We build handling cells for pallet makers and pallet depots, and sell them with our own control cabinet. Customers want empty pallets moved between stacks and conveyors, and we need our own robot for that.

1. A floor-mounted six-axis robot arm, with a gripper for one empty EUR pallet (EN 13698-1, 1,200 x 800 x 144 mm, 25 kg).
2. 300 a year.
3. 120 kg at the tool flange, gripper included. The centre of gravity may lie 400 mm beyond the flange and 300 mm to one side.
4. 3.06 m of reach from the stand's centre to the wrist, all the way round.
5. At least 100 degrees/s at base, shoulder and elbow, and 150 at each wrist axis.
6. Tool flange to ISO 9409-1-125-6-M10; customers own tools for it.
7. It stands within a 1.25 m circle on concrete, on M20 anchors. Complete with gripper it weighs at most 1,600 kg.
8. The cabinet gives 400 V three-phase, 5 kW on average, through three 21 A and three 8.4 A servo outputs. Air is at 6 bar. Everything unplugs at the stand.
9. It picks up pallets that lie 10 mm off sideways, and doesn't drop one if power or air fails.
10. If the controller fails, something mechanical must stop base, shoulder and elbow at full speed and load.
11. It keeps its position for six months without power.
12. Twelve signal wires and one 8 mm air line reach the elbow, for customers' own equipment.
13. It works in wood dust, indoors.
14. It should cost us about 30,000 euros to make, without the cabinet.
15. We are a machine shop with a partner foundry. We can't finish gear teeth after hardening.

**Design reasoning**

## What three metres do to the shoulder

The payload weighs 1,177 N. Its centre lies up to 0.69 m from the wrist centre: 225 mm of hand plus 400 ahead, and 300 aside.

I set the shoulder 325 mm ahead of the base axis, which takes 1,177 x 0.325 = 380 N m of payload moment off it. With an 1,150 mm lower arm at 76 degrees and a 1,590 mm forearm offset by 300, reach is 325 + 1,116 + 1,618 = 3,059 mm.

The shoulder then carries 1,177 x 3.43 = 4,000 N m of payload and about 5,100 of links (estimate).

| Choice | Taken | Rejected |
|---|---|---|
| Shoulder load | gas balancer, 24 kN on a 229 mm lever: 5,500 N m | a counterweight at 0.6 m needs 930 kg and breaks the mass limit; a bare drive must hold 9,100 N m |
| Wrist motors | on the elbow | at the wrist, their 33 kg add 33 x 9.81 x 1.5 = 490 N m to shoulder and elbow |
| Base stop | sliding stop | a fixed stop and dog take (50 + 52)/330 rad, or 18 degrees, out of the circle |
| Pallet grip | hooks under the deck boards | suction leaks at gaps and rough boards, and needs power to hold |

## Six drives from two motors

The cabinet's outputs suggest two motor sizes: 28.4 N m at 21 A and 11.5 N m at 8.4 A. J2 and J3 also share one reducer type, which serves the cost aim.

| Axis | Asked, N m | Rated, N m | Total ratio | Speed, degrees/s |
|---|---|---|---|---|
| J1 | acceleration only | 3,100 | 157.5 | 125 |
| J2 | about 4,200 after balancer, with the arm 35 degrees forward | 4,500 | 201 | 115 |
| J3 | about 3,900 | 4,500 | 201 | 125 |
| J4 | about 850 | 980 | 136 | 182 |
| J5 | about 850 | 980 | 124 | 175 |
| J6 | 1,177 x 0.3 = 350 | 520 | 67 | 265 |

J3's motor turns fastest: 125 x 201/6 = 4,190 rpm, of 4,500 allowed. J1's 7,800 N m peak on an estimated 3,400 kg m² reaches full speed in about 0.95 s.

The reducers' own main bearings carry the links, at J5 with a ball bearing on the opposite side. J4's crossed-roller bearing sees about 3,100 N m of tilt at rest, 3,600 at J3's rated torque, and is rated for 4,700. The forearm tube, 146 mm outside with 12 mm walls, has a modulus of 157,000 mm³; 2,700 N m make 17 MPa.

## Three drives through one forearm

J4's motor turns the forearm through a hollow reducer. J5's drive is a 35 mm tube through it, and J6's is a 17 mm shaft inside the tube. Mitre gears turn both drives round the wrist, and a 63:33 spur pair takes J6's past the bend.

The thin shaft alone would whirl at about 1,200 rpm over its 1.33 m span, but J6 needs 265 x 81 x 33/63/6 = 1,870. Two acetal guides in the tube support it at the thirds.

We can't finish hardened teeth, so the six mitre gears are bought hardened and ground. The ten spur gears are cut here from tempered steel, hobbed last on their ground bores, then gas-nitrided.

## Stopping a base that turns a full circle

A dog on the turret pushes a slide 11 degrees either way along a slot in the base, onto a mild steel tube that folds. At an estimated 100 kN over 0.7 x 96 mm, it takes 6.7 kJ. Friction in the slot should bring that to about 8 kJ, which is also what the loaded arm brings.

At the shoulder, two dogs on a 246 mm lever meet similar tubes: 117 kN x 43 mm = 5.0 kJ, against an estimated 4.7. Both sums are too close to show a stop even with the motor off. With a motor that may still push, neither axis has enough in hand: before release both need thicker tubes, proved by crush tests, and seats, dogs and bearings checked for their harder push. The elbow has polyurethane buffers, sized for the drive's peak torque. They can't stop it at full speed, so folding tubes on stronger seats must replace them before release, which may cost some of J3's range. The model doesn't have these changes yet: it still has the thinner tubes at J1 and J2 and the buffers at J3.

## Holding a pallet without power

Four hooks on two swinging jaws reach under the 22 mm deck boards, so steel carries the weight. Two air cylinders close the jaws. A two-coil valve keeps its state without current, and check valves trap the air. Two fingers with bent tips straddle the middle board and centre the pallet.

## Cables through a turning base

The harness rises through J1's hollow centre in a smooth acetal liner. Between clamps 990 mm of it twist by 180 degrees, within the full turn a metre that its cables allow, even if only 620 mm of it gave. The single motor wires have no such rating, so the bundle needs a twisting test before release. It passes behind the J1 motor and follows the lower arm to the elbow. The gripper's cable and hose hang outside the forearm in a conduit that unplugs at both ends.

A 5 Ah battery behind a hatch feeds six encoders at 0.1 mA each. It is changed with the cabinet on, so that the encoders keep their count. That puts someone within reach of the arm, so the service manual must have the cabinet's stop circuit locked open first: it cuts the motors' power and sets the brakes, but must leave the encoders fed.

## Pieces for 300 robots a year

At this volume sand patterns pay and metal moulds don't. Most castings get 1.5 degrees of draft or more on their upright walls, and most machined faces 3 or 4 mm of stock.

| Pieces | Material | Process and what it asks |
|---|---|---|
| Base, turret, lower arm, wrist housing, wrist body | ductile iron | sand-cast, milled; openings for cores |
| Elbow housing, forearm, gear cover | aluminium A356 | sand-cast, machined; iron weighs 2.6 times as much |
| Collar, motor plate, adapter plate | aluminium 6061-T6 | turned or milled from stock |
| Spur gears, long shafts | tempered 42CrMo4 | hobbed; room for the hob to run out |
| Crush tubes | mild steel S235 | turned; soft, so that they fold |
| Brackets, flat covers, hooks | S235, S355, DC01 | cut from plate, some folded |
| Gripper beams | aluminium 6063-T6 | one extrusion, sawn to two lengths |

Motors, reducers, balancer, bearings, seals, mitre gears, cylinders and valve are bought.

## Assembly and service

The base goes on its floor plate, then J1's stop and reducer, turret, J2 drive, lower arm and balancer. The elbow is built on the bench with its J3 and J4 reducers. After the forearm and long shafts come the motor plate and the finished wrist, which slides onto two splines and takes twelve M10 screws. Wrist motors, harness, panel and gripper follow.

The wrist comes off the same way. Folded stop tubes unscrew. Each gear room has grease ports, and gauge holes reset the axes.

## Check against the brief

| Need | Verdict |
|---|---|
| 120 kg at the stated offsets | static drive torque met by estimate, but not shown at J2: 4,200 of 4,500 N m is too close until link masses and balancer force are worked out; structure to be tested |
| Reach, full circle | met: 3.06 m, ±180 degrees |
| Speeds | met by gearing: slowest 115 and 175 degrees/s, of 100 and 150 asked |
| Tool flange | met: six M10 on 125 mm, 80 mm recess, 10 mm dowel |
| Floor circle, anchors | met: 1,100 mm plate of 1,250, eight M20 holes; anchor loads to be worked out |
| Mass | met by estimate: 1,370 kg of 1,600 |
| Cabinet outputs; unplugging | met at rated current; peak torque draws up to 53 and 21 A, which the buyer is yet to confirm. Unplugging met, except that the site's earth wire is screwed to a stud, which the buyer is asked to allow; average 5 kW to be tested |
| Pallet 10 mm off | met in geometry: the fingers catch 12 mm |
| No dropped pallet | to be tested |
| Mechanical stops | J1 and J2 not shown with the motor off, missed if it still pushes, J3 missed at full speed; new tubes and their seats to be tested |
| Six months unpowered | met: 5 Ah/0.6 mA is 11 months |
| Customer lines | met: twelve wires and an 8 mm hose to the elbow |
| Wood dust | lip seals, O-rings and gaskets; to be tested |
| Cost | not costed, which must be done before release; served by shared drives, sand castings, home-cut spur gears and one beam section |

Weak spots that stay open:

- A full-speed crash can overload J4's bearing, so that reducer is then changed. Its tilt must first be worked out against the 11,000 N m allowed at a stop; beyond that it needs a larger bearing.
- The elbow casting's worst notch is estimated at 66 MPa, where 72 are allowed in fatigue. A crack there would drop the forearm, so a casting must pass a fatigue test at raised load before release.
- The conduit's wrist loop bends tightly near the end of J6's range and is a wearing part; the loop must be lengthened, or J6's range cut, to keep the conduit's bend limit.
- The gripper cuts J5's range from -125 to -115 degrees on one side, so the controller's limit must be set to that.

design.py (build123d, millimetres) builds the pieces and their assembly, and ends with product, the parts list, where each made piece names the folder of its shop programs. Its other words: bodies: what moves as one, the first standing still; joins: how the copies of a body hold; joints: a tree, each at 0 in the pose drawn; stops: copies that meet at the end of a range; loops: pins that close a linkage; couples: gears, screws, belts and cables; followers: pushed along until they touch; order: each copy with the way it comes from, and how far; show: about six seconds of the product at work; stands: false if it is held, hung or bolted down; mounted: what a wall, door or bench holds; pushed: stays until it is moved on; yearly: how many are made in a year; spec: the ratings, loads, sizes and flows of such a product; drives: what moves each axis; tools: tool points with their payload; harnesses: wires and cables with their ends, holds and runs, cut to length; tolerances: datums, sizes and fits that matter, by piece. Part 1 of 6:

FILE: design.py
"""Six-axis pallet handling robot, 120 kg at 3.06 m, on its floor plate, with a hook gripper."""

import math
from bisect import bisect
from collections import defaultdict, namedtuple
from contextlib import contextmanager
from functools import cache
from itertools import accumulate

from build123d import *


# Each link has its own frame: X forward or along the link, Y along J2 toward the motors' side, Z square to both.

# ---------------------------------------------------------------- axes
J2_OUT, J2_UP = 325, 650
ARM_LENGTH = 1150
ELBOW_OFFSET = 300
FORE_LENGTH = 1590
HAND_LENGTH = 225
POSE = {"J1": -93, "J2": -13.5, "J3": 5.5, "J4": 0, "J5": 104, "J6": 0}
RANGE = {"J1": (-180, 180), "J2": (-60, 76), "J3": (-86, 90), "J4": (-360, 360), "J5": (-125, 125), "J6": (-360, 360)}

# ---------------------------------------------------------------- shop standards
STOCK = 4  # machining allowance on castings; where a cut face runs out into their skin, the edge is broken by hand before painting
DRAFT = 1.5
LEAD_IN = 0.8  # chamfer at the mouth of a milled seat
EDGE = 0.5  # chamfer on turned edges, and on plates that are too long to tumble
SLIP = 0.04  # off the shaft, for a pilot or a sliding fit
SPIGOT_PLAY = 0.1  # off a large spigot, whose bore is milled
TIGHT = 0.04  # on the shaft, for a press fit
SMALL_TIGHT = 0.025  # on a small or hollow shaft, where more would overstrain hub or tube
RING_FIT = 0.012  # interference of a bearing's inner ring: k5
RING_PLAY = 0.02  # its outer ring slides in: H7
SHIM = 0.5  # nominal; each is picked at fitting, for 0.15 to 0.2 of backlash in its mitre pair
DOWELS = {"Dowel": (10, 24), "Small dowel": (6, 16), "Foot dowel": (16, 60)}  # ISO 2338
DOWEL_D, SMALL_DOWEL_D, FOOT_DOWEL_D = (d for d, _ in DOWELS.values())
DOWEL_PLAY, DOWEL_FLOAT = 0.03, 1  # a dowel's room in a slot: across it, and each way along it
PITCH = {3: 0.5, 4: 0.7, 5: 0.8, 6: 1, 8: 1.25, 10: 1.5, 12: 1.75, 16: 2, 20: 2.5}
CLEARANCE = {3: 3.4, 4: 4.5, 5: 5.5, 6: 6.6, 8: 9, 10: 11, 12: 13.5, 16: 17.5, 20: 22}  # ISO 273
CAP_HEAD = {3: (5.5, 2.5), 4: (7, 3), 5: (8.5, 4), 6: (10, 5), 8: (13, 6), 10: (16, 8), 12: (18, 10), 16: (24, 14), 20: (30, 17)}  # ISO 4762: head, socket
KEYS = {5: (5, 3, 2.3), 6: (6, 3.5, 2.8), 8: (7, 4, 3.3), 10: (8, 5, 3.3)}  # DIN 6885 by width: height, depth in shaft, depth in hub
DRILL_POINT = 118

Seat = namedtuple("Seat", "on d height mouth", defaults=(None,))  # a milled round: its floor, how high it is cleared, and how high a fit's mouth lies
Flat = namedtuple("Flat", "on length width height")  # a face-milled flat
Holes = namedtuple("Holes", "on at d depth tap thread pitch sink reamed", defaults=(0, 0, 0, None, False))
DowelSlot = namedtuple("DowelSlot", "on d depth")  # milled along its plane's X
Keyseat = namedtuple("Keyseat", "shaft width length middle")  # lies toward +X
Spur = namedtuple("Spur", "module teeth width bore key hub_d hub pulled", defaults=(0, 0, False))
Splined = namedtuple("Splined", "module teeth length neck pilot")  # the hob runs out in the neck; the pilot behind it centres the hub
Shaft = namedtuple("Shaft", "d bore length seat_d seat key clips spline")
Mitre = namedtuple("Mitre", "module teeth front back tip_d")  # front and back: from the cones' apex
Folded = namedtuple("Folded", "thickness radius width legs angles holes")  # holes: leg, along it, across, diameter
Clamp = namedtuple("Clamp", "pitch length height lining sink", defaults=(0, 0))
Motor = namedtuple("Motor", "frame corner flange stator brake encoder_d encoder cap_d length pilot_d bolt_circle bolt shoulder_d shoulder shaft end key end_screw power_d power_z signal_z")
Reducer = namedtuple("Reducer", "ratio flange_d flange spigot_d spigot nose_d nose carrier_d height case_at case_m carrier_at carrier_m dowel seal_d input_d")


def sin(degrees):
    return math.sin(math.radians(degrees))


def cos(degrees):
    return math.cos(math.radians(degrees))


def tan(degrees):
    return math.tan(math.radians(degrees))


def spots(d, angles):
    return tuple((d / 2 * cos(a), d / 2 * sin(a)) for a in angles)


def ring(d, count, first=0):
    return spots(d, [first + 360 * k / count for k in range(count)])


def corners(x, y):
    return tuple((i * x, j * y) for i in (1, -1) for j in (1, -1))


def shifted(points, *origins):
    return [(x + u, y + v) for x, y in origins for u, v in points]


def face(way, x=0, y=0, z=0):
    """The plane through a point that looks along "+X", "-Y" and so on."""
    normal = [int(way[0] + "1") * (way[1] == axis) for axis in "XYZ"]
    return Plane((x, y, z), x_dir=(0, 1, 0) if way[1] == "X" else (1, 0, 0), z_dir=tuple(normal))


def tapped(on, at, m, thread, pitch=None):
    pitch = pitch or PITCH[m]
    return Holes(on, at, round(m - pitch + 0.01, 1), thread + 3 * pitch, m, thread, pitch)


def cleared(on, at, m, depth, sink=None):
    return Holes(on, at, CLEARANCE[m], depth + 1, sink=sink and (CAP_HEAD[m][0] + 1 + (m > 6) + 0.5 * (m == 5), sink))


def reamed(on, at, d, depth):
    return Holes(on, at, d, depth, reamed=True)


CENTRE = ((0, 0),)


def dowel_slot(on, spot, depth, toward=(0, 0)):
    """It points at the pilot or dowel that centres the piece, so its own dowel only clocks it and their distance needn't be close."""
    return DowelSlot(Plane(on.from_local_coords(spot), on.from_local_coords(toward) - on.from_local_coords(spot), on.z_dir), DOWEL_D + DOWEL_PLAY, depth)


def gauge_hole(on, depth=9):
    """An axis is at zero when a two-pin gauge drops into this hole and into its fellow on the next link."""
    return reamed(on, CENTRE, SMALL_DOWEL_D, depth)


# ---------------------------------------------------------------- drives
MAIN_MOTOR = Motor(176, 40, 18, 180, 236, 160, 273, 72, 310, 114.3, 200, 12, 40, 8, 32, 61.5, Keyseat(32, 10, 32, 43), 12, 40, 155, 255)
WRIST_MOTOR = Motor(130, 30, 12, 112, 160, 96, 214, 70, 251, 110, 145, 8, 28, 17, 22, 62.5, Keyseat(22, 6, 40, 40), 8, 23, 92, 178)
MOTOR_PILOT, MOTOR_RIB_PITCH = 4, 22
SOCKET_OUT, SOCKET_ASIDE = 18, 22
J1_BOLTS = [*range(-120, 16, 15), *range(70, 146, 15)]
J1_RV = Reducer(35, 432, 42, 370, 44, 376, 62, 352, 72, ring(402, 24, 7.5), 12, spots(320, J1_BOLTS), 16, spots(320, [-135]), 292, 136)
MAIN_RV = Reducer(201, 325, 30, 284, 35, 282, 62, 250, 78, ring(304, 16, 11.25), 12, ring(200, 12, 15), 16, spots(200, [0]), 236, 56)
J4_BOLTS = [pinion + 27 + 22 * k for pinion in (-90, 30, 150) for k in range(4)]  # four between each two pinions
J4_RV = Reducer(51, 232, 18, 148, 34, 228, 37, 190, 48, ring(208, 12, 15), 10, spots(154, J4_BOLTS), 12, spots(116, [90]), 180, 60)
J5_RV = Reducer(61, 224, 16, 176, 28, 176, 38, 154, 46, ring(202, 12, 15), 8, ring(118, 8, 22.5), 10, (), 142, 34)
J6_RV = Reducer(81, 144, 18, 116, 32, 116, 25, 100, 32, ring(130, 12, 15), 6, ring(58, 8, 22.5), 10, spots(70, [0]), 86, 26)
J1_NOTCH = 18  # the case's bolts sit this high, in notches of its flange
J1_PINION = Spur(2.5, 24, 26, 32, 10, 52, 28)
J1_WHEEL = Spur(2.5, 108, 24, 136 - 2 * TIGHT, 10)
J4_PINION, J5_PINION, J6_PINION = (Spur(2, teeth, 14, 22, 6) for teeth in (24, 29, 34))  # each passes the wheels behind its own
J4_WHEEL, J5_WHEEL, J6_WHEEL = Spur(2, 64, 14, 60 - TIGHT, 6, 76, 20, True), Spur(2, 59, 14, 33 - SMALL_TIGHT, 6, 44, 6.5, True), Spur(2, 54, 14, 17 - SMALL_TIGHT, 5, 25, 4, True)
PULLER_M, PULLER_AT = 6, ring(86, 2, 90)  # these three go on at 120 C, without force, and come off with a bar puller on two screws
CROSS_WHEEL, CROSS_PINION = (Spur(2, teeth, 14, 17 - RING_FIT, 5, 27, 7) for teeth in (63, 33))
BACKLASH, GEAR_EDGE = 0.1, 0.3
LARGE_MITRE, SMALL_MITRE = Mitre(3, 24, 29, 41, 75), Mitre(3, 16, 18, 28, 51.5)
J1_CENTRES = J1_WHEEL.module * (J1_WHEEL.teeth + J1_PINION.teeth) / 2
WRIST_CENTRES = J4_WHEEL.module * (J4_WHEEL.teeth + J4_PINION.teeth) / 2
CROSS_CENTRES = CROSS_WHEEL.module * (CROSS_WHEEL.teeth + CROSS_PINION.teeth) / 2
BEARINGS = {"6003": (17, 35, 10), "7010": (50, 80, 16), "6806": (30, 42, 7), "6807": (35, 47, 7), "6816": (80, 100, 10), "6903": (17, 30, 7)}
SEALS = {17: (25, 3), 35: (52, 7), 45: (55, 4), 80: (90, 5), 100: (120, 12)}  # by shaft: outside, width
SHIMS = {17: 24, 25: 35, 76: 80}  # by bore: outside

# ---------------------------------------------------------------- floor plate and base (Z from the mounting face)
PLATE_D, PLATE_T = 1100, 30
PLATE_EDGE = 1.5  # chamfer on its rim
ANCHORS = ring(980, 8, 22.5)
PAD_D, PAD_T, PAD_AT = 140, 25, 185
FOOT_BOLT_OFFSET = 24
FOOT_BOLTS = tuple(p for s in (1, -1) for p in corners(PAD_AT + s * FOOT_BOLT_OFFSET, PAD_AT - s * FOOT_BOLT_OFFSET))
FOOT_DOWELS = ((PAD_AT, PAD_AT), (-PAD_AT, -PAD_AT))
FOOT_W, FOOT_T, FOOT_R = 502, 42, 40
RELIEF_W, RELIEF_H = 180, 12
BOTTOM_D, BOTTOM_Z, BOTTOM_SCREWS = 430, 21, spots(416, (0, 52, 128, 180, 232, 308))  # the cover under the harness
TOWER_D, TOWER_BORE, BASE_TOP = 432, 392, 228
DECK_UNDER, DECK_TOP = 158, 178
NAME_PAD_W, NAME_PAD_H, NAME_PAD_OUT = 244, 186, 234
BOX_FRONT, BOX_BACK, BOX_H, BOX_WALL = 244, 400, 257, 20
BOX_INSIDE, BASE_BRACKET_TOP = BOX_FRONT + BOX_WALL, 184
PANEL_W, PANEL_H, PANEL_Z = 466, 230, 128
PANEL_SCREWS = (*corners(222, 104), *corners(74, 104))

# ---------------------------------------------------------------- turret (Z from the mounting face)
SKIRT_Z, TURRET_PARTING, TURRET_DECK = 274, 320, 366
TURRET_SEAT = BASE_TOP + J1_RV.height
J1_MOTOR_AT, J1_MOTOR_Z = spots(2 * J1_CENTRES, [194])[0], 380
J1_GEAR_Z, GEAR_ROOM_D, GEAR_ROOM_TOP = 318, 284, 346
TURRET_PAD_Z = 372
WALL_SHIFT, WALL_T = 20, 32
WALL_CREST = ((-180, TURRET_PARTING), (-178, 430), (-165, 528), (-125, 618), (0, 716), (150, 784), (280, 818))
DRUM_D, DRUM_BORE, DRUM_OUT = 376, 296, 254
J2_FACE = 90
MOTOR_WEB = 60  # from a main reducer's flange to its motor's
LOBE_DROP, LOBE_D, LOBE_FLOOR = 270, 116, -60
PIN_FACE = -160  # both balancer pins bear here
LIFT_FACE, LIFT_PAD, LIFT_PITCH, LIFT_BOSS = 244, (-32, 462), 40, (160, 355)  # a transport bracket goes on each side, with three M16
FAR_LIFT_FACE, FAR_LIFT_PAD, FAR_LIFT_PITCH = -221, (25, 343), 50
SKIRT_STEPS, LEDGE_OUTLINE, LEDGE_TOP = (295, 305), ((-136, 166, 26), (-196, 92, 22)), 385
EAR_X, EAR_Z, EAR_YS = -284, 378, (-70, -10)
TRAY_SCREWS = ((-50, -192), (0, -196), (50, -192))
WALL_PORT = (190, 440)  # the J2 motor's cables leave the wall here
WALL_CLAMP = (74, 198, 484)  # it keeps them out of the way of the arm's rear dog
TWIST_CLAMP = (0, 194, 640)  # the harness is free to twist up to here
TUBE_D, TUBE_BORE, TUBE_FLANGE_D, TUBE_FLANGE_T, TUBE_SCREWS = 100, 90, 138, 6, ring(120, 6, 120)
LINER_BORE, LINER_FLANGE_T, LINER_MOUTH = 74, 8, 6

# ---------------------------------------------------------------- lower arm (X from J2)
ARM_ROWS = [(x, y0, y1, -half, half, n, 0) for x, y0, y1, half, n in (
    (-190, -95, 74, 190, 5), (30, -95, 74, 188, 5), (200, -95, 78, 154, 5), (450, -104, 72, 136, 5), (620, -120, 28, 130, 5),
    (740, -146, -20, 132, 5), (850, -186, -74, 136, 5), (960, -212, -86, 146, 5), (1120, -216, -90, 176, 5), (1328, -216, -90, 178, 5))]
ARM_WALL = 16
ARM_ROOM = (116, 1030)
CORE_HOLES, CORE_HOLE_D = (300, 540), 80
J3_FACE = -70
ARM_WEB = 35
SKIRT_BORE = 332
ARM_LUGS = ((208, 126), (925, -149))  # the lug by which J2 is sighted, and the one that meets the J3 stop
ARM_EYE = (450, -16, 137)  # thread for an eyebolt
PIN_ALONG, PIN_PLATE_D, PIN_PLATE_T, PIN_PLATE_Y = 740, 136, 10, -70
HUB_COVER_D, HUB_COVER_Y, HUB_COVER_SCREWS = 296, -84, ring(280, 6)
RAIL_POSTS, RAIL_POST_Y = ((850, 30), (930, 30)), -214

# ---------------------------------------------------------------- elbow (X and Z from J3)
ELBOW_OUTLINE = ((0, 0, 175), (212, 93, 92))
ELBOW_NEAR, ELBOW_BORE, ELBOW_WALL = 110, 308, 18
GEARBOX_D, GEARBOX_BACK, GEARBOX_FRONT, GEARBOX_FLOOR = 280, 197, 279, 248
J4_FLANGE, GEARBOX_BORE, GEARBOX_PASSAGE = 320, 182, 86
GEARBOX_OUTLINE = ((0, 0, GEARBOX_D / 2), (-112, -79, 40), (-24, -140, 40), (120, -140, 40), (120, -90, 40))  # its flanks carry the forearm's moment past the pinions
PINION_PLAY, PINION_WELL, FLOOR_FILLET = 4, 44, 4  # each pinion's pocket is no wider or deeper than it needs
POCKET_OUTLINE, POCKET_MOUTH, POCKET_FACE = ((240, 200, 38), (226, 76, 62)), ((240, 187, 17), (230, 76, 36)), 168
POCKET_SCREWS = ((240, 226), (272, 150), (276, 76), (226, 27), (180, 84), (200, 150))
FLANK_AT, FLANK_D, FLANK_FLOOR = (246, 222), 30, 126  # a recess takes the hot spot out of the far flank, on its neutral axis
HAUNCH_R, HAUNCH_T, HAUNCH_COVE, ROOT_COVE = 30, 3, 12, 5  # a coved haunch leads the far flank's pull into the far wall
ROOT_GROOVE_R, ROOT_GROOVE_SUNK, ROOT_GROOVE_Z, ROOT_GROOVE_YS = 12, 4, 196.5, (-126, -24)  # the milled back face runs out into a cast groove, and leaves no step where the far flank pulls
FLOOR_GROOVE_R, FLOOR_GROOVE_SUNK, FLOOR_GROOVE_D = 8, 3, 192  # so does the milled floor, outside its washers
DRESS_PAD_X, DRESS_PAD_Y = 236, -156
SIDE_PAD_X, SIDE_PAD_PLUGS = 228, ((0, 24), (0, -24))
GUSSET, GUSSET_IN, GUSSET_OUT = ((214, 250, 12), (104, 162, 10), (200, 150, 14)), 154, 166  # it stands outside the J5 motor
GUSSET_TOP, GUSSET_TIP, GUSSET_COVE, GUSSET_FILLET = 300, (24, 80, 8), 60, 6  # its ridge sweeps up into the gearbox's back without a corner
WRIST_MOTORS_AT = dict(zip(("J4", "J5", "J6"), spots(2 * WRIST_CENTRES, (90, 330, 210))))  # Y and Z from the forearm's axis
MOTOR_PLATE_T = 16
MOTOR_PLATE_SCREWS = (*spots(252, (22, 52, 128, 158)), (0, -99))
MOTOR_PLATE_DOWELS = spots(220, (36, 144))
MOTOR_PLATE_FOOT = 109  # below the forearm's axis
GATE_PAD_X, GATE_PAD_Y = -176, 22
HORN_TOP, HORN_CREST, HORN_NEAR = 181, (-178, -30), 12  # it carries the upper J3 buffer and the harness bracket, and lies under the mill's way to the gearbox
HORN_POCKET = (50, 32)  # under the bracket
SLIM_PAD_X, ELBOW_RIB, NOSE_PAD = 269, ((183, 168, 7), (142, 90, 7)), (198, 2)
LUG_W, LUG_L, LUG_TOP, ELBOW_LUG_X, LUG_X, LUG_SEAT, LUG_SCREWS = 24, 44, 162, 262, 308, 142, ring(24, 2)  # the two zeroing lugs of J4

# ---------------------------------------------------------------- forearm (X from J3) and collar (back from the wrist centre)
FORE_FLANGE_D, FORE_START, FORE_FLANGE_END = 250, 282, 340
FORE_ROOT_D, FORE_ROOT_END, FORE_TUBE_D, FORE_TUBE_START, FORE_WALL = 172, 500, 146, 535, 12
COLLAR_D, COLLAR_NECK_D, COLLAR_FRONT, COLLAR_STEP, COLLAR_BACK, TIP_FLANGE_T = 192, 164, 190, 225, 318, 18
FORE_END = FORE_LENGTH - COLLAR_BACK
TIP_SPIGOT_D, TIP_SPIGOT = 138, 4
COLLAR_SCREWS = ring(172, 12, 15)
BULKHEAD_X, BULKHEAD_T, SEAL_PASSAGE = 368, 12, 44  # the wall that shuts in J4's grease
USER_PAD_X, USER_PAD_L, USER_PAD_W, USER_PAD_TOP, USER_PAD_SCREWS = 407, 110, 120, 89, corners(48, 24)
FORE_PLUG_X = 1230

# ---------------------------------------------------------------- wrist (from the wrist centre)
NECK_D, NOSE_D, WRIST_FLANGE_T = 92, 96, 20
WRIST_SCREWS = spots(140, (0, 36, 72, 106, 166, -166, -106, -72, -36))
WRIST_DOWELS = spots(140, (136, -136))  # they take J4's peak torque
WRIST_DOWEL_POSITION = 0.02  # both bear, so neither lies in a slot
J5_SEAT, J5_DISC_D, J5_DISC_IN = -56, 164, -32
J5_FLANGE = J5_SEAT - J5_RV.height
RING_IN, RING_OUT = -63, J5_FLANGE + J5_RV.flange
TRUNNION_Y, SLEEVE_D, TRUNNION_SCREWS, CARTRIDGE_SCREWS = 50, 56, ring(68, 6, 30), ring(68, 4, 45)
CHEEK_IN, CHEEK_FLOOR, CHEEK_OUT, COVER_H = 53, 69, 84, 28
CHEEK_SEAL, CHEEK_BEARING, GEAR_FLOOR = 55, 61, 71
TRUNNION_RIM_D, CHEEK_FLOAT, LIP_LEAD = 85, 0.5, 3  # the cheek's bearing is shut in between the trunnion's rim and the cheek's shoulder
CHEEK_OUTLINE = ((0, 0, 82), (88, -58, 22), (128, -28, 17), (128, 28, 17), (88, 58, 22))
CHEEK_ROOM = ((0, 0, 68), (CROSS_CENTRES, 0, 42))
COVER_SCREWS = (*spots(150, (90, 135, 180, 225, 270)), (88, 66), (88, -66), (125, 40), (125, -40))
COVER_CREASE, COVER_SLOPE = -20, 9
J6_FLANGE = 168
BEVEL_BEARINGS = (82, 150)  # fronts of the drive bevel's bearings, a pair back to back with both rings clamped
BEVEL_NUT_D, BEVEL_NUT_T = 70, 11  # KM 10
TOOL_D, TOOL_PILOT_D, TOOL_PILOT, TOOL_SCREWS, TOOL_DOWEL = 160, 80, 8, ring(125, 6), spots(125, [90])  # ISO 9409-1-125-6-M10
TOOL_WELL = TOOL_PILOT + 10.5  # the flange's own screw heads lie below the centring recess

# ---------------------------------------------------------------- wrist drive line (X from J3)
MOTOR_FACE = GEARBOX_BACK - MOTOR_PLATE_T
GEAR_PITCH = 16  # from one wheel to the next
WHEEL_X = {axis: GEARBOX_BACK + 1 + k * GEAR_PITCH for k, axis in enumerate(("J6", "J5", "J4"))}
DRIVE_TUBE_END, DRIVE_SHAFT_END = -110, -20  # from the wrist centre
TUBE_BEARING = WHEEL_X["J4"] + 8  # rear faces of the bearings that locate the two long shafts
SHAFT_BEARING = WHEEL_X["J6"] - J6_WHEEL.hub - BEARINGS["6903"][2]
DRIVE_SHAFT_START = SHAFT_BEARING - 3.5
SHAFT_LEAD = 1.4  # length of the lead-in on their ends
SPLINE_PLAY, PILOT_PLAY, SEAL_SEAT = 0.04, 0.02, 4
GUIDE_L, GUIDE_PLAY, GUIDE_CORD, GUIDE_RINGS = 24, 0.2, 1.5, (6, 18)
CROSS_IN, CROSS_OUT, CROSS_END = 36, 74, 94.5  # a cross shaft's bearings lie between the first two
CROSS_KEY = Keyseat(17, 5, 18, -84)
CIRCLIPS = {17: (16.2, 1.2, 19.7), 30: (29, 1.5, 33.6), 35: (34, 1.5, 38.6), 47: (48.2, 1.5, 43.6)}  # groove, thickness, free edge
CIRCLIP_KINDS = {17: "lugless snap ring WR", 30: "lugless snap ring WR", 35: "lugless snap ring WR", 47: "lugless bore snap ring BR"}
DRIVE_TUBE_CLIPS = tuple(x - WHEEL_X["J5"] for x in (TUBE_BEARING, TUBE_BEARING + BEARINGS["6807"][2]))  # the faces that two snap rings hold between them
DRIVE_SHAFT_CLIPS = tuple(x - DRIVE_SHAFT_START for x in (SHAFT_BEARING, WHEEL_X["J6"] + J6_WHEEL.width))
LONG_TUBE = Shaft(35, 23, FORE_LENGTH + DRIVE_TUBE_END - WHEEL_X["J5"], 33, J5_WHEEL.width + J5_WHEEL.hub, Keyseat(33, 6, 14, 12.5), DRIVE_TUBE_CLIPS, Splined(1, 32, 32, 12, 24))
LONG_SHAFT = Shaft(17, 0, FORE_LENGTH + DRIVE_SHAFT_END - DRIVE_SHAFT_START, 17, 0, Keyseat(17, 5, 14, 20), DRIVE_SHAFT_CLIPS, Splined(0.5, 31, 24, 8, 21))

# ---------------------------------------------------------------- balancer and stops
PIN_SHANK_D, PIN_SHANK, PIN_COLLAR_D, PIN_COLLAR, PIN_D = 50, 89, 64, 16.5, 45
EYE_D, EYE_W, NEEDLE_D, NEEDLE_W, THRUST_T = 96, 44, 55, 30, 1.5
BARREL_D, BARREL_BORE, BARREL_START, BARREL_END, ROD_D, ROD_L = 116, 90, 72, 720, 45, 350
PIN_CAP_T = 8
EYE_FLOAT = 0.6  # end play of each eye between its thrust washers; the five widths scatter by 0.42 at most
OVERRUN = 2  # degrees from the end of a range to its stop
BUFFER_W, BUFFER_H, BUFFER_PLATE, BUFFER_SCREWS = 64, 40, 6, ring(36, 2)  # J3's peak torque presses them onto their cast seats with 49 and 53 kN
# J1 and J2 end on mild steel tubes that stand the drives' peak torque, and fold if the loaded arm overruns at speed. A folded one is replaced.
CRUSH_D, CRUSH_WALL, CRUSH_TUBE, CRUSH_FOOT = 40, {"J1": 3, "J2": 3.3}, {"J1": 96, "J2": 62}, {"J1": 14, "J2": 8}
CRUSH_L = {axis: CRUSH_FOOT[axis] + tube for axis, tube in CRUSH_TUBE.items()}
CRUSH_FOOT_D, CRUSH_FLAT, CRUSH_R = 52, 24, 332
DOG_LEVER, DOG_T, DOG_W, DOG_Y, DOG_FACES = 246, 56, 90, -8, (20, 80)  # the two dogs on the lower arm's hub
J3_STOP = (232, -118, 181)  # the lower buffer's seat, under a corbel of the gearbox
HORN_ANGLE, HORN_LEVER, HORN_Y, ARM_POST_T = 148, 215, -36, 50  # where a post of the lower arm meets the upper buffer
# J1 turns a full circle, so its dog takes a slide along, which meets a crush tube at either end of a curved slot.
J1_DOG_W, J1_DOG_OUT, J1_DOG_Z = 50, 348, 290
SLIDE_R, SLIDE_L, SLIDE_W, SLIDE_T, SLIDE_H, SLIDE_PLAY, TOOTH_L, TOOTH_W, TOOTH_PLAY = 330, 96, 50, 52, 110, 1.5, 52, 26, 0.25
SLIDE_SWING = round(math.degrees((J1_DOG_W + TOOTH_L) / 2 / SLIDE_R)) + OVERRUN
SLOT_FLOOR, SLOT_TOP, SLOT_W, SLOT_WALL, SLOT_UNDER, SLOT_COVER_T = 205, 258, 58, 24, 189, 15  # the slot has room for a tube's folds; the cover keeps the slide from rearing
SLOT_INNER = SLIDE_R - SLIDE_W / 2 - SLIDE_PLAY
SLOT_OUTER = SLOT_INNER + SLOT_W
BOX_MIDDLE, SLOT_PAD_L, SLOT_PAD_W = (BOX_BACK - 8 + BOX_FRONT) / 2, 468, 134

# ---------------------------------------------------------------- harness fittings
MAIN_BUNDLE, TURRET_BUNDLE, ARM_BUNDLE, DRESS_BUNDLE, J2_BUNDLE = 32, 30, 28, 23, 12
DRESS_BRACKET = Folded(6, 6, 60, (36, 96), (50,), [(0, 18, across, 6.6) for across in (18, -18)])
DRESS_RISE, DRESS_CLAMP_ALONG, COLLAR_FLAT, COLLAR_CLAMP_X, BEAM_CLAMP_X = 40, 78, 91, -256, -132  # the gripper's lines run behind the forearm
DRESS_COUPLINGS = {"air": (90, -176, 338), "signals": (90, -180, 316)}
FOLDED_CORNER = 5
CLAMP_W, CLAMPS = 30, {MAIN_BUNDLE: Clamp(66, 86, 66, 8, 12), **dict.fromkeys((TURRET_BUNDLE, ARM_BUNDLE), Clamp(40, 59, 42)),
                       DRESS_BUNDLE: Clamp(33, 50, 36), J2_BUNDLE: Clamp(20, 37, 27)}  # DIN 3015-1, groups 6, 4, 3 and 1
POST_D, POST_L = 32, 56
RAIL_T, TRAY_T = 8, 8
RAIL_Y = RAIL_POST_Y - POST_L
RAIL_OUTLINE = ((300, 82, 44), *((*post, 24) for post in RAIL_POSTS), (1080, 80, 48))
RAIL_CLAMPS = ((300, 82, 0), (700, 84, 0), (1075, 84, 0))  # place and heading
TRAY_OUTLINE = ((-130, -262, 48), (90, -300, 48), (56, -196, 18), (-56, -196, 18))
TRAY_CLAMPS = ((-130, -262, -25), (90, -300, 0))
SHELF_CLAMP = (-322, -40, -90)
PANEL_T, COVER_T = 5, 3
EARTH_AT, EARTH_COLLAR, EARTH_END = (140, -10), 4, 15
PANEL_SOCKETS = {"power": (32, 22), "signal": (-32, 44), "user": (-88, 44), "air 1": (84, 28), "air 2": (84, 60)}
HATCH_AT, HATCH_HOLE, HATCH_SCREWS = (-120, -50), (150, 70), corners(84, 30)
BOARD_L, BOARD_W, BOARD_T, BOARD_X, BOARD_SCREWS, BOARD_STANDOFF = 70, 50, 1.6, 30, corners(30, 20), 7
ELBOW_BRACKET = Folded(6, 6, 70, (94, 96), (78,), [(0, 26 + v, u, 9) for u, v in corners(26, 14)])
ELBOW_BRACKET_AT, ELBOW_CLAMP_ALONG = (-82, -29), 52
BASE_BRACKET = Folded(6, 6, 90, (47, 42), (90,), [(0, 15, across, 9) for across in (24, -24)])
BASE_CLAMP_ALONG = 22
USER_BRACKET = Folded(5, 8, 44, (31, 84), (90,), [(0, 12, 12, 5.5), (0, 12, -12, 5.5), (1, 26, 0, 25.2), (1, 64, 0, 20.2)])
USER_BRACKET_AT, USER_BRACKET_TURN = (214, 62), -20

# ---------------------------------------------------------------- gripper (from the tool face; X along the pallet, Z up)
ADAPTER_FROM, ADAPTER_TO, ADAPTER_W, ADAPTER_T = -100, 128, 270, 15
BEAM_W, BEAM_H, BEAM_PORTS = 60, 100, corners(20, 38)
CROSS_BEAM_XS, CROSS_BEAM_L = (-320, 98), 740
LONG_BEAM_Y, LONG_BEAM_L = 105, CROSS_BEAM_XS[1] - CROSS_BEAM_XS[0] - BEAM_W
BEAM_Z = -ADAPTER_T - BEAM_H / 2
ADAPTER_SCREW_XS = (-80, -20, 40)
BLOCK_H, BLOCK_FOOT, BLOCK_BOSS, JAW_Y = 130, 22, 50, 400
JAW_SHAFT_D, TIE_ROD_D, TIE_ROD_AT = 25, 16, (26, -205)
HOOK_T, HOOK_XS, JAW_FLOAT = 12, (-382, 130), 1  # inner faces; end play for the sawn lengths
HOOK_OUTLINE = ((-22, 22), (-22, -20), (8, -90), (8, -342), (-45, -342), (-45, -351), (-10, -362), (44, -362), (44, -50), (20, 22))
BUSH_D, BUSH_L, BUSH_FLANGE_D, BUSH_FLANGE = 28, 20, 35, 1.5
PALLET_X, PALLET_TOP = -103, -385
HOLD_DOWN_X, HOLD_DOWN_Y = -260, 71  # the web's inner face
CYLINDER_X, CYLINDER_Z, CLEVIS_H, CYLINDER_STROKE = -260, -200, 26, 50
GRIP_RESERVE = 8  # stroke left when the pads meet the pallet, so that the air squeezes it: 520 N a side
GRIP_OPEN = CYLINDER_STROKE - GRIP_RESERVE
JAW_PAD_T, JAW_PAD_L, JAW_PAD_Z = 8, 30, -324
DECK_PLAY = 4  # under the hold-downs, for thick or warped boards
ISLAND_Z = -336


# ================================================================ sculpted bodies


def section(x, y0, y1, z0, z1, n, mid, slope, side):
    """The outline across X at x: y0 to y1 wide at height mid, z0 to z1 high. n: 2 an ellipse, 3 full, 6 nearly square; (above, below) if they differ. Both halves lean in from mid by slope, the draft."""
    y, half, edges = (y0 + y1) / 2, (y1 - y0) / 2, []
    for high, power in zip((z1 - mid, z0 - mid), n if isinstance(n, tuple) else (n, n)):
        if abs(high) < 1e-6:
            edges.append(Edge.make_line((x, y1, mid), (x, y0, mid)))
            continue
        lean = min(slope * abs(high), 0.6 * half)
        turns = [k * math.pi / 400 for k in range(401)]
        rise = [abs(math.sin(t)) ** (2 / power) if 0 < k < 400 else 0 for k, t in enumerate(turns)]
        fine = [Vector(x, y + (half - lean * r) * math.copysign(abs(math.cos(t)) ** (2 / power), math.cos(t)), mid + high * r) for t, r in zip(turns, rise)]
        run = [0, *accumulate((b - a).length for a, b in zip(fine, fine[1:]))]
        spots = [(bisect(run, s := run[-1] * k / 12) - 1, s) for k in range(1, 12)]
        points = [fine[0], *(fine[i] + (fine[i + 1] - fine[i]) * ((s - run[i]) / (run[i + 1] - run[i])) for i, s in spots), fine[-1]]
        ways = [Vector(0, -lean, way * high).normalized() * (run[-1] / 12) for way in (1, -1)]
        edges.append(Edge.make_spline(points, ways, parameters=list(range(13)), scale=False))
    return Wire([edges[side < 0], Edge.make_line((x, y0, mid), (x, y1, mid))] if side else edges)


def rounded(s, depth, how):
    """Rows that close the end s over depth: a "dome", a barrel about "y" or "z" (which narrows at its tip, for draft), or "flat" with an edge of that radius."""
    x, y0, y1, z0, z1, n, mid = s
    y, out = (y0 + y1) / 2, []
    for f in (0.12, 0.2, 0.3, 0.4, 0.5, 0.6, 0.7, 0.8, 0.87, 0.93, 0.97, 0.99, 1):
        fy, fz = {"dome": (f, f), "y": (1, f), "z": (f, 1 - (1 - f) ** 4 * 1.3), "flat": (1, 1)}[how]
        edge = abs(depth) * (1 - f) * (how == "flat")
        out.append((x + depth * (1 - math.sqrt(1 - f * f)), y + (y0 - y) * fy + edge, y + (y1 - y) * fy - edge, mid + (z0 - mid) * fz + edge, mid + (z1 - mid) * fz - edge, n, mid))
    return out


def even(rows):
    """Rows at even steps, on curves that pass through the given ones and never overshoot them: a loft through uneven sections bulges."""
    flat = [(*r[:5], *(r[5] if isinstance(r[5], tuple) else (r[5], r[5])), r[6]) for r in rows]
    steps = [math.hypot(b[0] - a[0], max(abs(v - u) for u, v in zip(a[1:5], b[1:5]))) for a, b in zip(flat, flat[1:])]
    rates = [[(v - u) / h for u, v in zip(a, b)] for a, b, h in zip(flat, flat[1:], steps)]
    slopes = [rates[0], *([2 * p * q / (p + q) if p * q > 0 else 0 for p, q in zip(a, b)] for a, b in zip(rates, rates[1:])), rates[-1]]
    out, count = [], min(max(round(sum(steps) / 15), 20), 40)
    for i in range(count):
        s, k = i * sum(steps) / (count - 1), 0
        while k < len(steps) - 1 and s > steps[k]:
            s, k = s - steps[k], k + 1
        t, h = s / steps[k], steps[k]
        r = [(1 + 2 * t) * (1 - t) ** 2 * a + t * (1 - t) ** 2 * h * p + t * t * (3 - 2 * t) * b + t * t * (t - 1) * h * q for a, b, p, q in zip(flat[k], flat[k + 1], slopes[k], slopes[k + 1])]
        out.append((*r[:5], (r[5], r[6]), r[7]))
    return out


def laid(rows, wall, start, end, past):
    rows = [(*r[:5], r[5] if len(r) > 5 else 2.5, r[6] if len(r) > 6 else (r[3] + r[4]) / 2) for r in rows]
    if wall:
        slope = lambda k, i: (rows[min(k + 1, len(rows) - 1)][i] - rows[max(k - 1, 0)][i]) / (rows[min(k + 1, len(rows) - 1)][0] - rows[max(k - 1, 0)][0])
        rows = [(r[0], *(r[i] + wall * math.hypot(1, slope(k, i)) * (1 if i % 2 else -1) for i in range(1, 5)), *r[5:]) for k, r in enumerate(rows)]
    for way, how in ((1, start), (-1, end)):
        first, rest = (rows[0], rows[1:]) if way > 0 else (rows[-1], rows[-2::-1])
        first = (first[0] + way * (wall if how else -past * bool(wall)), *first[1:])
        rows = ((rounded(first, way * max(how[0] - wall, 1), how[1]) if how else [first]) + rest)[::way]
    return even(rows)


def body(rows, wall=0.0, start=None, end=None, side=0, past=1.0, draft=1.5, at=Plane.XY):
    """A smooth solid along X through rows (x, y0, y1, z0, z1, n, mid); n and mid may be left off; mid = z0 (a flat bottom) is for solid bodies with square or dome ends only.
    start, end: (depth, "dome", "y", "z" or "flat") closes that end inside the first or last x, round or with an edge radius, and the next row lies further in than depth; None cuts it square and leaves it open.
    With wall: the room inside, which runs past an open end. side: 1 or -1 gives only what lies above or below mid; a room then reaches 1 past it, so that a half shell is the one less the other. at: where X, Y and Z lie."""
    rows = [(*r[:6], r[6] - side * bool(wall)) for r in laid(rows, wall, start, end, past)]
    near = [(rows[max(k - 1, 0)], rows[min(k + 1, len(rows) - 1)]) for k in range(len(rows))]
    steep = [min(math.hypot(1, max(abs(b[1] - a[1]), abs(b[2] - a[2])) / (b[0] - a[0])), 4) for a, b in near]
    return Solid.make_loft([at * section(*r, math.tan(math.radians(draft)) * s, side) for r, s in zip(rows, steep)])


# ================================================================ features


def turned(outline, on=Plane.XY, mode=Mode.ADD):
    """Revolves (diameter, height) points about the plane's normal; a third number rounds that corner."""
    with BuildSketch() as profile:
        Polygon(*[(p[0] / 2, p[1]) for p in outline], align=None)
        for d, z, *radius in outline:
            if radius:
                fillet(profile.vertices().sort_by_distance((d / 2, z))[0], radius[0])
    upright = Plane(on.origin, x_dir=on.x_dir, z_dir=-on.y_dir)
    revolve(upright * profile.sketch, Axis(on.origin, on.z_dir), mode=mode)


def disc(d, low, high, on=Plane.XY, mode=Mode.ADD, at=CENTRE):
    with BuildSketch(on.offset(low)) as outline:
        with Locations(*at):
            Circle(d / 2)
    extrude(outline.sketch, high - low, dir=on.z_dir, mode=mode)


def block(length, width, radius, low, high, on=Plane.XY, mode=Mode.ADD, taper=0, edge=0):
    with BuildSketch(on.offset(low)) as outline:
        RectangleRounded(length, width, radius) if radius else Rectangle(length, width)
    raised(outline.sketch, on.z_dir, high - low, mode, taper, edge)


def raised(sketch, way, height, mode=Mode.ADD, taper=0, edge=0):
    """Extrudes a sketch, with draft and a rounded far edge if asked."""
    way, outline = Vector(way), sketch.face()
    with BuildPart() as lump:
        extrude(outline if outline.normal_at().dot(way) > 0 else -outline, height, taper=taper)
        if edge:
            fillet(lump.faces().sort_by(Axis((0, 0, 0), way))[-1].edges(), edge)
    add(lump.part, mode=mode)


def belt(circles, on=Plane.XY, inset=0):
    """The outline that a belt takes round circles (x, y, radius), listed anticlockwise."""
    touches = []
    for (x0, y0, r0), (x1, y1, r1) in zip(circles, [*circles[1:], circles[0]]):
        touches.append(math.degrees(math.atan2(y1 - y0, x1 - x0) - math.acos((r0 - r1) / math.hypot(x1 - x0, y1 - y0))))
    rim = lambda c, a: (c[0] + (c[2] - inset) * cos(a), c[1] + (c[2] - inset) * sin(a))
    with BuildSketch(on) as outline:
        with BuildLine():
            for k, circle in enumerate(circles):
                first, last = touches[k - 1], touches[k]
                ThreePointArc(rim(circle, first), rim(circle, first + (last - first) % 360 / 2), rim(circle, last))
                Line(rim(circle, last), rim(circles[(k + 1) % len(circles)], last))
        make_face()
    return outline.sketch


def side(y):
    """The plane at y in which a side view (X, Z) is drawn."""
    return face("-Y", y=y)


def over(points):
    """Points as seen from the other side of their plane."""
    return tuple((u, -v) for u, v in points)


def blend(piece, radius):
    """Rounds the inside corners that the last feature made."""
    fillet(piece.edges(Select.NEW), radius)


def hole_outline(holes):
    steps = [holes.sink] if holes.sink else []
    steps += [(holes.tap, holes.thread)] if holes.tap else []
    outline, top = [(0, 0)], 0
    for d, low in [*steps, (holes.d, holes.depth)]:
        outline += [(d, -top), (d, -low)]
        top = low
    return [*outline, (0, -holes.depth - holes.d / 2 / tan(DRILL_POINT / 2))]


def machined(cuts):
    """Takes seats, flats, slots, holes and keyseats out of the piece."""
    for cut in cuts:
        if isinstance(cut, Seat):
            wall = [(cut.d, cut.height)]
            if cut.mouth:
                wall = [(cut.d, cut.mouth - LEAD_IN), (cut.d + 2 * LEAD_IN + 0.2, cut.mouth + 0.1)]
            turned([(0, 0), (cut.d, 0), *wall, (0, wall[-1][1])], cut.on, Mode.SUBTRACT)
        elif isinstance(cut, Flat):
            block(cut.length, cut.width, 20, 0, cut.height, cut.on, Mode.SUBTRACT)
        elif isinstance(cut, DowelSlot):
            with BuildSketch(cut.on) as slot:
                SlotCenterToCenter(2 * DOWEL_FLOAT, cut.d)
            extrude(slot.sketch, cut.depth, dir=-cut.on.z_dir, mode=Mode.SUBTRACT)
        elif isinstance(cut, Keyseat):
            with BuildSketch(face("+X", cut.shaft / 2 - KEYS[cut.width][1], 0, cut.middle)) as slot:
                SlotOverall(cut.length, cut.width, rotation=90)
            extrude(slot.sketch, KEYS[cut.width][0], mode=Mode.SUBTRACT)
        else:
            with BuildPart() as drill:
                turned(hole_outline(cut))
            add([Location(cut.on) * Pos(*p) * drill.part.solid() for p in cut.at], mode=Mode.SUBTRACT)


def keyway(bore, width, low, high):
    reach = bore / 2 + KEYS[width][2]
    block(reach, width, 0, low, high, face("+Z", reach / 2), Mode.SUBTRACT)


def stepped(start, outside, inside=(), edge=EDGE):
    """The outline of a turned piece from (diameter, end) steps outside and inside, with its edges chamfered."""
    def run(steps):
        return [p for (d, end), low in zip(steps, [start, *(s[1] for s in steps)]) for p in ((d, low), (d, end))]
    points = run(outside) + run(inside or [(0, outside[-1][1])])[::-1]
    outline = []
    for before, here, after in zip([points[-1], *points], points, [*points[1:], points[0]]):
        a, b = (Vector((p[0] - here[0]) / 2, p[1] - here[1]) for p in (before, after))
        if edge and here[0] and a.cross(b).Z < 0 and min(a.length, b.length) > 1.5 * edge:
            outline += [(here[0] + 2 * edge * v.X / v.length, here[1] + edge * v.Y / v.length) for v in (a, b)]
        else:
            outline.append(here)
    return outline


def casting(skin, rooms, cuts):
    """A link as poured, less its cores, then machined."""
    with BuildPart() as piece:
        add(skin)
        add(rooms, mode=Mode.SUBTRACT)
        machined(cuts.values())
    return piece.part


def main_drive_cuts(x, y, z):
    """The seats of a main reducer, whose flange bears at y, and of its motor."""
    reducer, motor, rv = face("-Y", x, y, z), face("+Y", x, y + MOTOR_WEB, z), MAIN_RV
    web = MOTOR_WEB - rv.spigot - 2
    return {
        "reducer face": Seat(reducer, DRUM_D + 8, STOCK + 1),
        "reducer pilot": Seat(reducer.offset(-rv.spigot - 2), rv.spigot_d, rv.spigot + 2, rv.spigot + 2),
        "reducer screws": tapped(reducer, rv.case_at, rv.case_m, 24),
        "motor face": Seat(motor, 270, STOCK + 1),
        "motor pilot": Seat(motor.offset(-web - STOCK - 1), MAIN_MOTOR.pilot_d, web + STOCK + 1, web + STOCK + 1),
        "motor screws": tapped(motor, ring(MAIN_MOTOR.bolt_circle, 4, 45), MAIN_MOTOR.bolt, web + 8),
        "grease ports": tapped(motor, ring(236, 2, 90), 10, web + 7, 1),
    }


def main_drive_room(x, y, z, bore, out):
    """The core for a main reducer and for the well round its motor."""
    pilot, hole = MAIN_RV.spigot_d - 2 * STOCK, MAIN_MOTOR.pilot_d - 2 * STOCK
    low, high = MAIN_RV.spigot + 2 - STOCK, MOTOR_WEB + STOCK
    turned([(0, -12), (pilot, -12), (pilot, low, 3), (hole, low), (hole, high), (bore, high, 10), (bore + 4, out - y + 8), (0, out - y + 8)], face("+Y", x, y, z))


# ================================================================ cast links


def past_swing(s, radius, run=0):
    """A place on the tangent at either end of the stop slide's swing."""
    return s * (radius * sin(SLIDE_SWING) + run * cos(SLIDE_SWING)), radius * cos(SLIDE_SWING) - run * sin(SLIDE_SWING)


SLOT_RUN = SLIDE_L / 2 + CRUSH_L["J1"]
SLOT_SCREWS = [p for r in (SLOT_INNER - SLOT_WALL / 2, SLOT_OUTER + SLOT_WALL / 2) for p in (*spots(2 * r, (78, 86, 94, 102)), past_swing(1, r, 90), past_swing(-1, r, 90))]
CRUSH_SCREWS = [past_swing(s, CRUSH_R, SLOT_RUN - CRUSH_FOOT["J1"] / 2) for s in (1, -1)]


def track(inner, outer, run, corner, z=0):
    """A band round J1 over the slide's swing, which runs on straight at both ends."""
    with BuildSketch(Plane.XY.offset(z)) as outline:
        with BuildLine():
            for r in (inner, outer):
                ThreePointArc(past_swing(1, r), (0, r), past_swing(-1, r))
            for s in (1, -1):
                FilletPolyline(past_swing(s, inner), past_swing(s, inner, run), past_swing(s, outer, run), past_swing(s, outer), radius=corner)
        make_face()
    return outline.sketch


def slot_outline(wall, corner, z=0):
    return track(SLOT_INNER - wall, SLOT_OUTER + wall, SLOT_RUN + wall, corner, z)


@cache
def base_skin():
    with BuildPart() as skin:
        block(FOOT_W, FOOT_W, FOOT_R, -STOCK, FOOT_T, taper=DRAFT, edge=5)
        turned([(0, 0), (TOWER_D + 12, 0), (TOWER_D, BASE_TOP + STOCK), (0, BASE_TOP + STOCK)])
        blend(skin, 12)
        with BuildSketch(side(70 - NAME_PAD_OUT)) as pad:
            Polygon((-NAME_PAD_W / 2 - 4, 0), (NAME_PAD_W / 2 + 4, 0), (NAME_PAD_W / 2, NAME_PAD_H), (-NAME_PAD_W / 2, NAME_PAD_H), align=None)
            fillet(vertices().group_by(Axis.Y)[-1], 28)
        raised(pad.sketch, (0, -1, 0), 70, edge=6)
        block(256, 160, 10, -STOCK, 205, face("+Z", y=200), taper=DRAFT, edge=4)
        block(FOOT_W + 2, BOX_BACK - 8 - BOX_FRONT, 15, -STOCK, BOX_H, face("+Z", y=BOX_MIDDLE), taper=DRAFT, edge=6)
        block(PANEL_W, PANEL_H, 10, BOX_BACK - 30, BOX_BACK + STOCK, face("+Y", z=PANEL_Z))
        block(SLOT_PAD_L + 2, SLOT_PAD_W + 3, 12, BOX_H - 16, SLOT_TOP + STOCK, face("+Z", y=BOX_MIDDLE + 1), taper=DRAFT)
    return skin.part

@cache
def base_rooms():
    with BuildPart() as rooms:
        pilot = J1_RV.spigot_d - 2 * STOCK
        turned([(0, -20), (BOTTOM_D + 8, -20), (BOTTOM_D + 8, BOTTOM_Z - STOCK, 2), (TOWER_BORE + 4, BOTTOM_Z - STOCK), (TOWER_BORE, DECK_UNDER, 14), (104, DECK_UNDER), (104, DECK_TOP + STOCK), (pilot, DECK_TOP + STOCK, 3), (pilot, BASE_TOP + 20), (0, BASE_TOP + 20)])
        block(220, 116, 20, -BOX_FRONT - 40, -120, face("-Y", z=92))
        block(FOOT_W - 2 * BOX_WALL - 10, BOX_H - 2 * BOX_WALL - 13, 24, 30 - BOX_BACK, -BOX_INSIDE, face("-Y", z=PANEL_Z), edge=8)
        block(PANEL_W - 44, PANEL_H - 44, 20, -BOX_BACK - 25, 31 - BOX_BACK, face("-Y", z=PANEL_Z))
        block(NAME_PAD_W - 50, 116, 20, 120, NAME_PAD_OUT - 20, face("-Y", z=95), edge=10)
        with BuildSketch(Plane.XY.offset(SLOT_UNDER)) as trough:
            add(track(SLOT_INNER - 50, SLOT_OUTER + 16, SLOT_RUN + 30, 3))
            with Locations((0, BOX_INSIDE)):
                Rectangle(FOOT_W, 200, align=(Align.CENTER, Align.MIN), mode=Mode.INTERSECT)
        raised(trough.sketch, (0, 0, 1), BOX_H - SLOT_UNDER, Mode.SUBTRACT)
        raised(slot_outline(0, 3, SLOT_FLOOR), (0, 0, 1), SLOT_TOP - SLOT_FLOOR + 20)
    return rooms.part


def clamp_screws(bundle):
    return ((CLAMPS[bundle].pitch / 2, 0), (-CLAMPS[bundle].pitch / 2, 0))


BASE_CUTS = {
    "foot": Flat(face("-Z", y=70), 520, 730, STOCK),
    "relief": Flat(face("-Z", y=70, z=RELIEF_H), RELIEF_W, 730, RELIEF_H),
    "cover ledge": Seat(face("-Z", z=BOTTOM_Z), BOTTOM_D + 3, STOCK + 2),
    "cover screws": tapped(face("-Z", z=BOTTOM_Z), BOTTOM_SCREWS, 6, 12),
    "foot dowels": reamed(face("-Z"), over(FOOT_DOWELS), FOOT_DOWEL_D, FOOT_T + 1),
    "foot bolts": cleared(face("-Z"), FOOT_BOLTS, 20, FOOT_T),
    "reducer face": Seat(face("+Z", z=BASE_TOP), TOWER_D + 10, STOCK + 1),
    "reducer pilot": Seat(face("+Z", z=DECK_TOP), J1_RV.spigot_d, BASE_TOP - DECK_TOP, BASE_TOP - DECK_TOP),
    "seal seat": Seat(face("+Z", z=DECK_TOP - 13), 120, 13, 13),
    **{f"bolt seat {k}": Seat(face("+Z", *p, FOOT_T - 2), 40, 4) for k, p in enumerate(FOOT_BOLTS, 1)},
    "reducer screws": tapped(face("+Z", z=BASE_TOP), J1_RV.case_at, J1_RV.case_m, 26),
    "panel face": Flat(face("+Y", 0, BOX_BACK, PANEL_Z), PANEL_W + 90, PANEL_H + 30, STOCK),
    "panel screws": tapped(face("+Y", 0, BOX_BACK, PANEL_Z), PANEL_SCREWS, 6, 14),
    "bracket screws": tapped(face("+Y", 0, BOX_INSIDE, BASE_BRACKET_TOP), [(across, along) for _, along, across, _ in BASE_BRACKET.holes], 8, 16),
    "slot face": Flat(face("+Z", 0, BOX_MIDDLE, SLOT_TOP), SLOT_PAD_L + 90, SLOT_PAD_W + 10, STOCK),
    "slot screws": tapped(face("+Z", z=SLOT_TOP), SLOT_SCREWS, 12, 23),
    "J1 drain": tapped(face("-X", -TOWER_D / 2 - 2, 0, DECK_TOP + 5), CENTRE, 10, 14, 1)._replace(depth=36),
    "J1 gauge": gauge_hole(face("-X", -TOWER_D / 2 - 1, 0, BASE_TOP - 16)),
}


@cache
def make_base():
    return casting(base_skin(), base_rooms(), BASE_CUTS)


def arm_frame(j2):
    return Pos(J2_OUT, 0, J2_UP) * Rot(0, j2 - 90, 0)


J2_STOPS = [Plane(arm_frame(end + way * OVERRUN) * Location(face("+X", x - CRUSH_L["J2"], DOG_Y, -way * DOG_LEVER))) for end, way, x in zip(RANGE["J2"], (-1, 1), DOG_FACES)]
WALL_PAD, TWIST_PAD = (face("-Y", *spot).rotated((0, -45, 0)) for spot in (WALL_CLAMP, TWIST_CLAMP))


@cache
def turret_wall():
    """The curved wall that sweeps from the J2 drum down round the J1 motor."""
    radius = TOWER_D / 2
    with BuildPart() as wall:
        plan = ((0, WALL_SHIFT, radius), (560, 0, 244))
        raised(belt(plan, Plane.XY.offset(TURRET_PARTING)), (0, 0, 1), 560)
        raised(belt(plan, Plane.XY.offset(TURRET_PARTING), WALL_T), (0, 0, 1), 560, Mode.SUBTRACT)
        with BuildSketch(side(0)):
            with BuildLine():
                Spline(*WALL_CREST)
                Polyline(WALL_CREST[-1], (490, 570), (376, 362), (340, TURRET_PARTING), WALL_CREST[0])
            make_face()
        extrude(amount=-300, mode=Mode.INTERSECT)
        fillet(wall.edges().filter_by(GeomType.BSPLINE), 14)
    return wall.part


@cache
def turret_skin():
    radius, parting = TOWER_D / 2, Plane.XY.offset(TURRET_PARTING)
    lobe = face("+Y", J2_OUT, 0, J2_UP - LOBE_DROP)
    with BuildPart() as skin:
        add(turret_wall())
        turned([(0, J2_FACE - STOCK), (DRUM_D, J2_FACE - STOCK), (DRUM_D, DRUM_OUT, 9), (0, DRUM_OUT)], face("+Y", J2_OUT, 0, J2_UP))
        raised(belt(((0, 0, radius + 2), (300, -90, 40), (300, 190, 40), (0, WALL_SHIFT - 4, radius)), parting), (0, 0, 1), TURRET_DECK - TURRET_PARTING, taper=DRAFT, edge=6)
        turned([(0, SKIRT_Z - STOCK), (TOWER_D - 7, SKIRT_Z - STOCK), *zip((TOWER_D - 6, TOWER_D), SKIRT_STEPS), (TOWER_D + 1, TURRET_PARTING + 1), (0, TURRET_PARTING + 1)])
        turned([(0, PIN_FACE - STOCK), (LOBE_D, PIN_FACE - STOCK, 6), (LOBE_D, DRUM_OUT - 4, 6), (0, DRUM_OUT - 4)], lobe)
        with BuildSketch(side(J2_FACE + 6)):  # inner rib under the drum
            Polygon((190, 340), (360, 345), (485, 565), (160, 600), align=None)
        extrude(amount=26, dir=(0, 1, 0))
        with BuildSketch(side(J2_FACE + 12)):  # front web
            Polygon((372, 364), (486, 570), (460, 580), (346, 376), align=None)
        extrude(amount=120, dir=(0, 1, 0))
        rear, front = J2_STOPS
        with BuildSketch(side(DOG_Y - DOG_W / 2 - 16)):  # the block that backs both J2 buffers
            seats = [seat.from_local_coords((0, v, 0)) for seat, v in ((front, -40), (front, 33), (rear, -33), (rear, 58))]
            Polygon(*[(p.X, p.Z) for p in seats[:2]], (J2_OUT, J2_UP - LOBE_DROP + 45), *[(p.X, p.Z) for p in seats[2:]], (J2_OUT + 35, TURRET_DECK - 20), align=None)
        extrude(amount=170, dir=(0, 1, 0))
        block(140, J1_DOG_W + 1, 4, -TURRET_PARTING, -J1_DOG_Z, face("-Z", J1_DOG_OUT - 70), taper=DRAFT, edge=3)
        block(186, 186, 24, TURRET_PARTING, J1_MOTOR_Z + STOCK, face("+Z", *J1_MOTOR_AT), taper=DRAFT)
        block(70, 104, 18, TURRET_PARTING, EAR_Z + STOCK, face("+Z", EAR_X + 14, sum(EAR_YS) / 2), taper=DRAFT)
        block(132, 28, 12, TURRET_PARTING + 20, TURRET_PAD_Z + STOCK, face("+Z", y=-193), taper=DRAFT)
        turned([(0, TURRET_DECK - 1), (152, TURRET_DECK - 1), (140, TURRET_PAD_Z + STOCK), (0, TURRET_PAD_Z + STOCK)])
        block(46, 38, 8, -14, 0, WALL_PAD, taper=5)
        block(98, 42, 8, -18, 0, TWIST_PAD, taper=5)
        block(36, 76, 14, 220, LIFT_FACE + STOCK, face("+Y", LIFT_PAD[0], 0, LIFT_PAD[1]))
        turned([(0, 220), (54, 220), (42, LIFT_FACE + STOCK), (0, LIFT_FACE + STOCK)], face("+Y", LIFT_BOSS[0], 0, LIFT_BOSS[1]))
        block(150, 50, 8, TURRET_PARTING, TURRET_DECK - 1, face("+Z", FAR_LIFT_PAD[0], FAR_LIFT_FACE - STOCK + 25), taper=DRAFT)
        raised(belt(LEDGE_OUTLINE, parting), (0, 0, 1), LEDGE_TOP - TURRET_PARTING, taper=DRAFT, edge=10)
    return skin.part


@cache
def turret_rooms():
    with BuildPart() as rooms:
        main_drive_room(J2_OUT, J2_FACE, J2_UP, DRUM_BORE, DRUM_OUT)
        under, pilot = TURRET_SEAT - STOCK, J1_RV.carrier_d - 2 * STOCK
        turned([(0, 255), (374, 255), (374, under - 7), (pilot, under - 7), (pilot, under), (GEAR_ROOM_D, under), (GEAR_ROOM_D, GEAR_ROOM_TOP, 4),
                (TUBE_D - 2 * STOCK, GEAR_ROOM_TOP), (TUBE_D - 2 * STOCK, 395), (0, 395)])
        turned([(0, TURRET_SEAT + 5), (76, TURRET_SEAT + 5, 6), (76, 364), (106, 364), (106, 400), (0, 400)], face("+Z", *J1_MOTOR_AT))
        turned([(0, PIN_FACE - 15), (42, PIN_FACE - 15), (42, LOBE_FLOOR), (70, LOBE_FLOOR, 2), (70, DRUM_OUT + 8), (0, DRUM_OUT + 8)], face("+Y", J2_OUT, 0, J2_UP - LOBE_DROP))
        disc(56, 190, DRUM_OUT + 8, face("+Y", WALL_PORT[0], 0, WALL_PORT[1]))
    return rooms.part
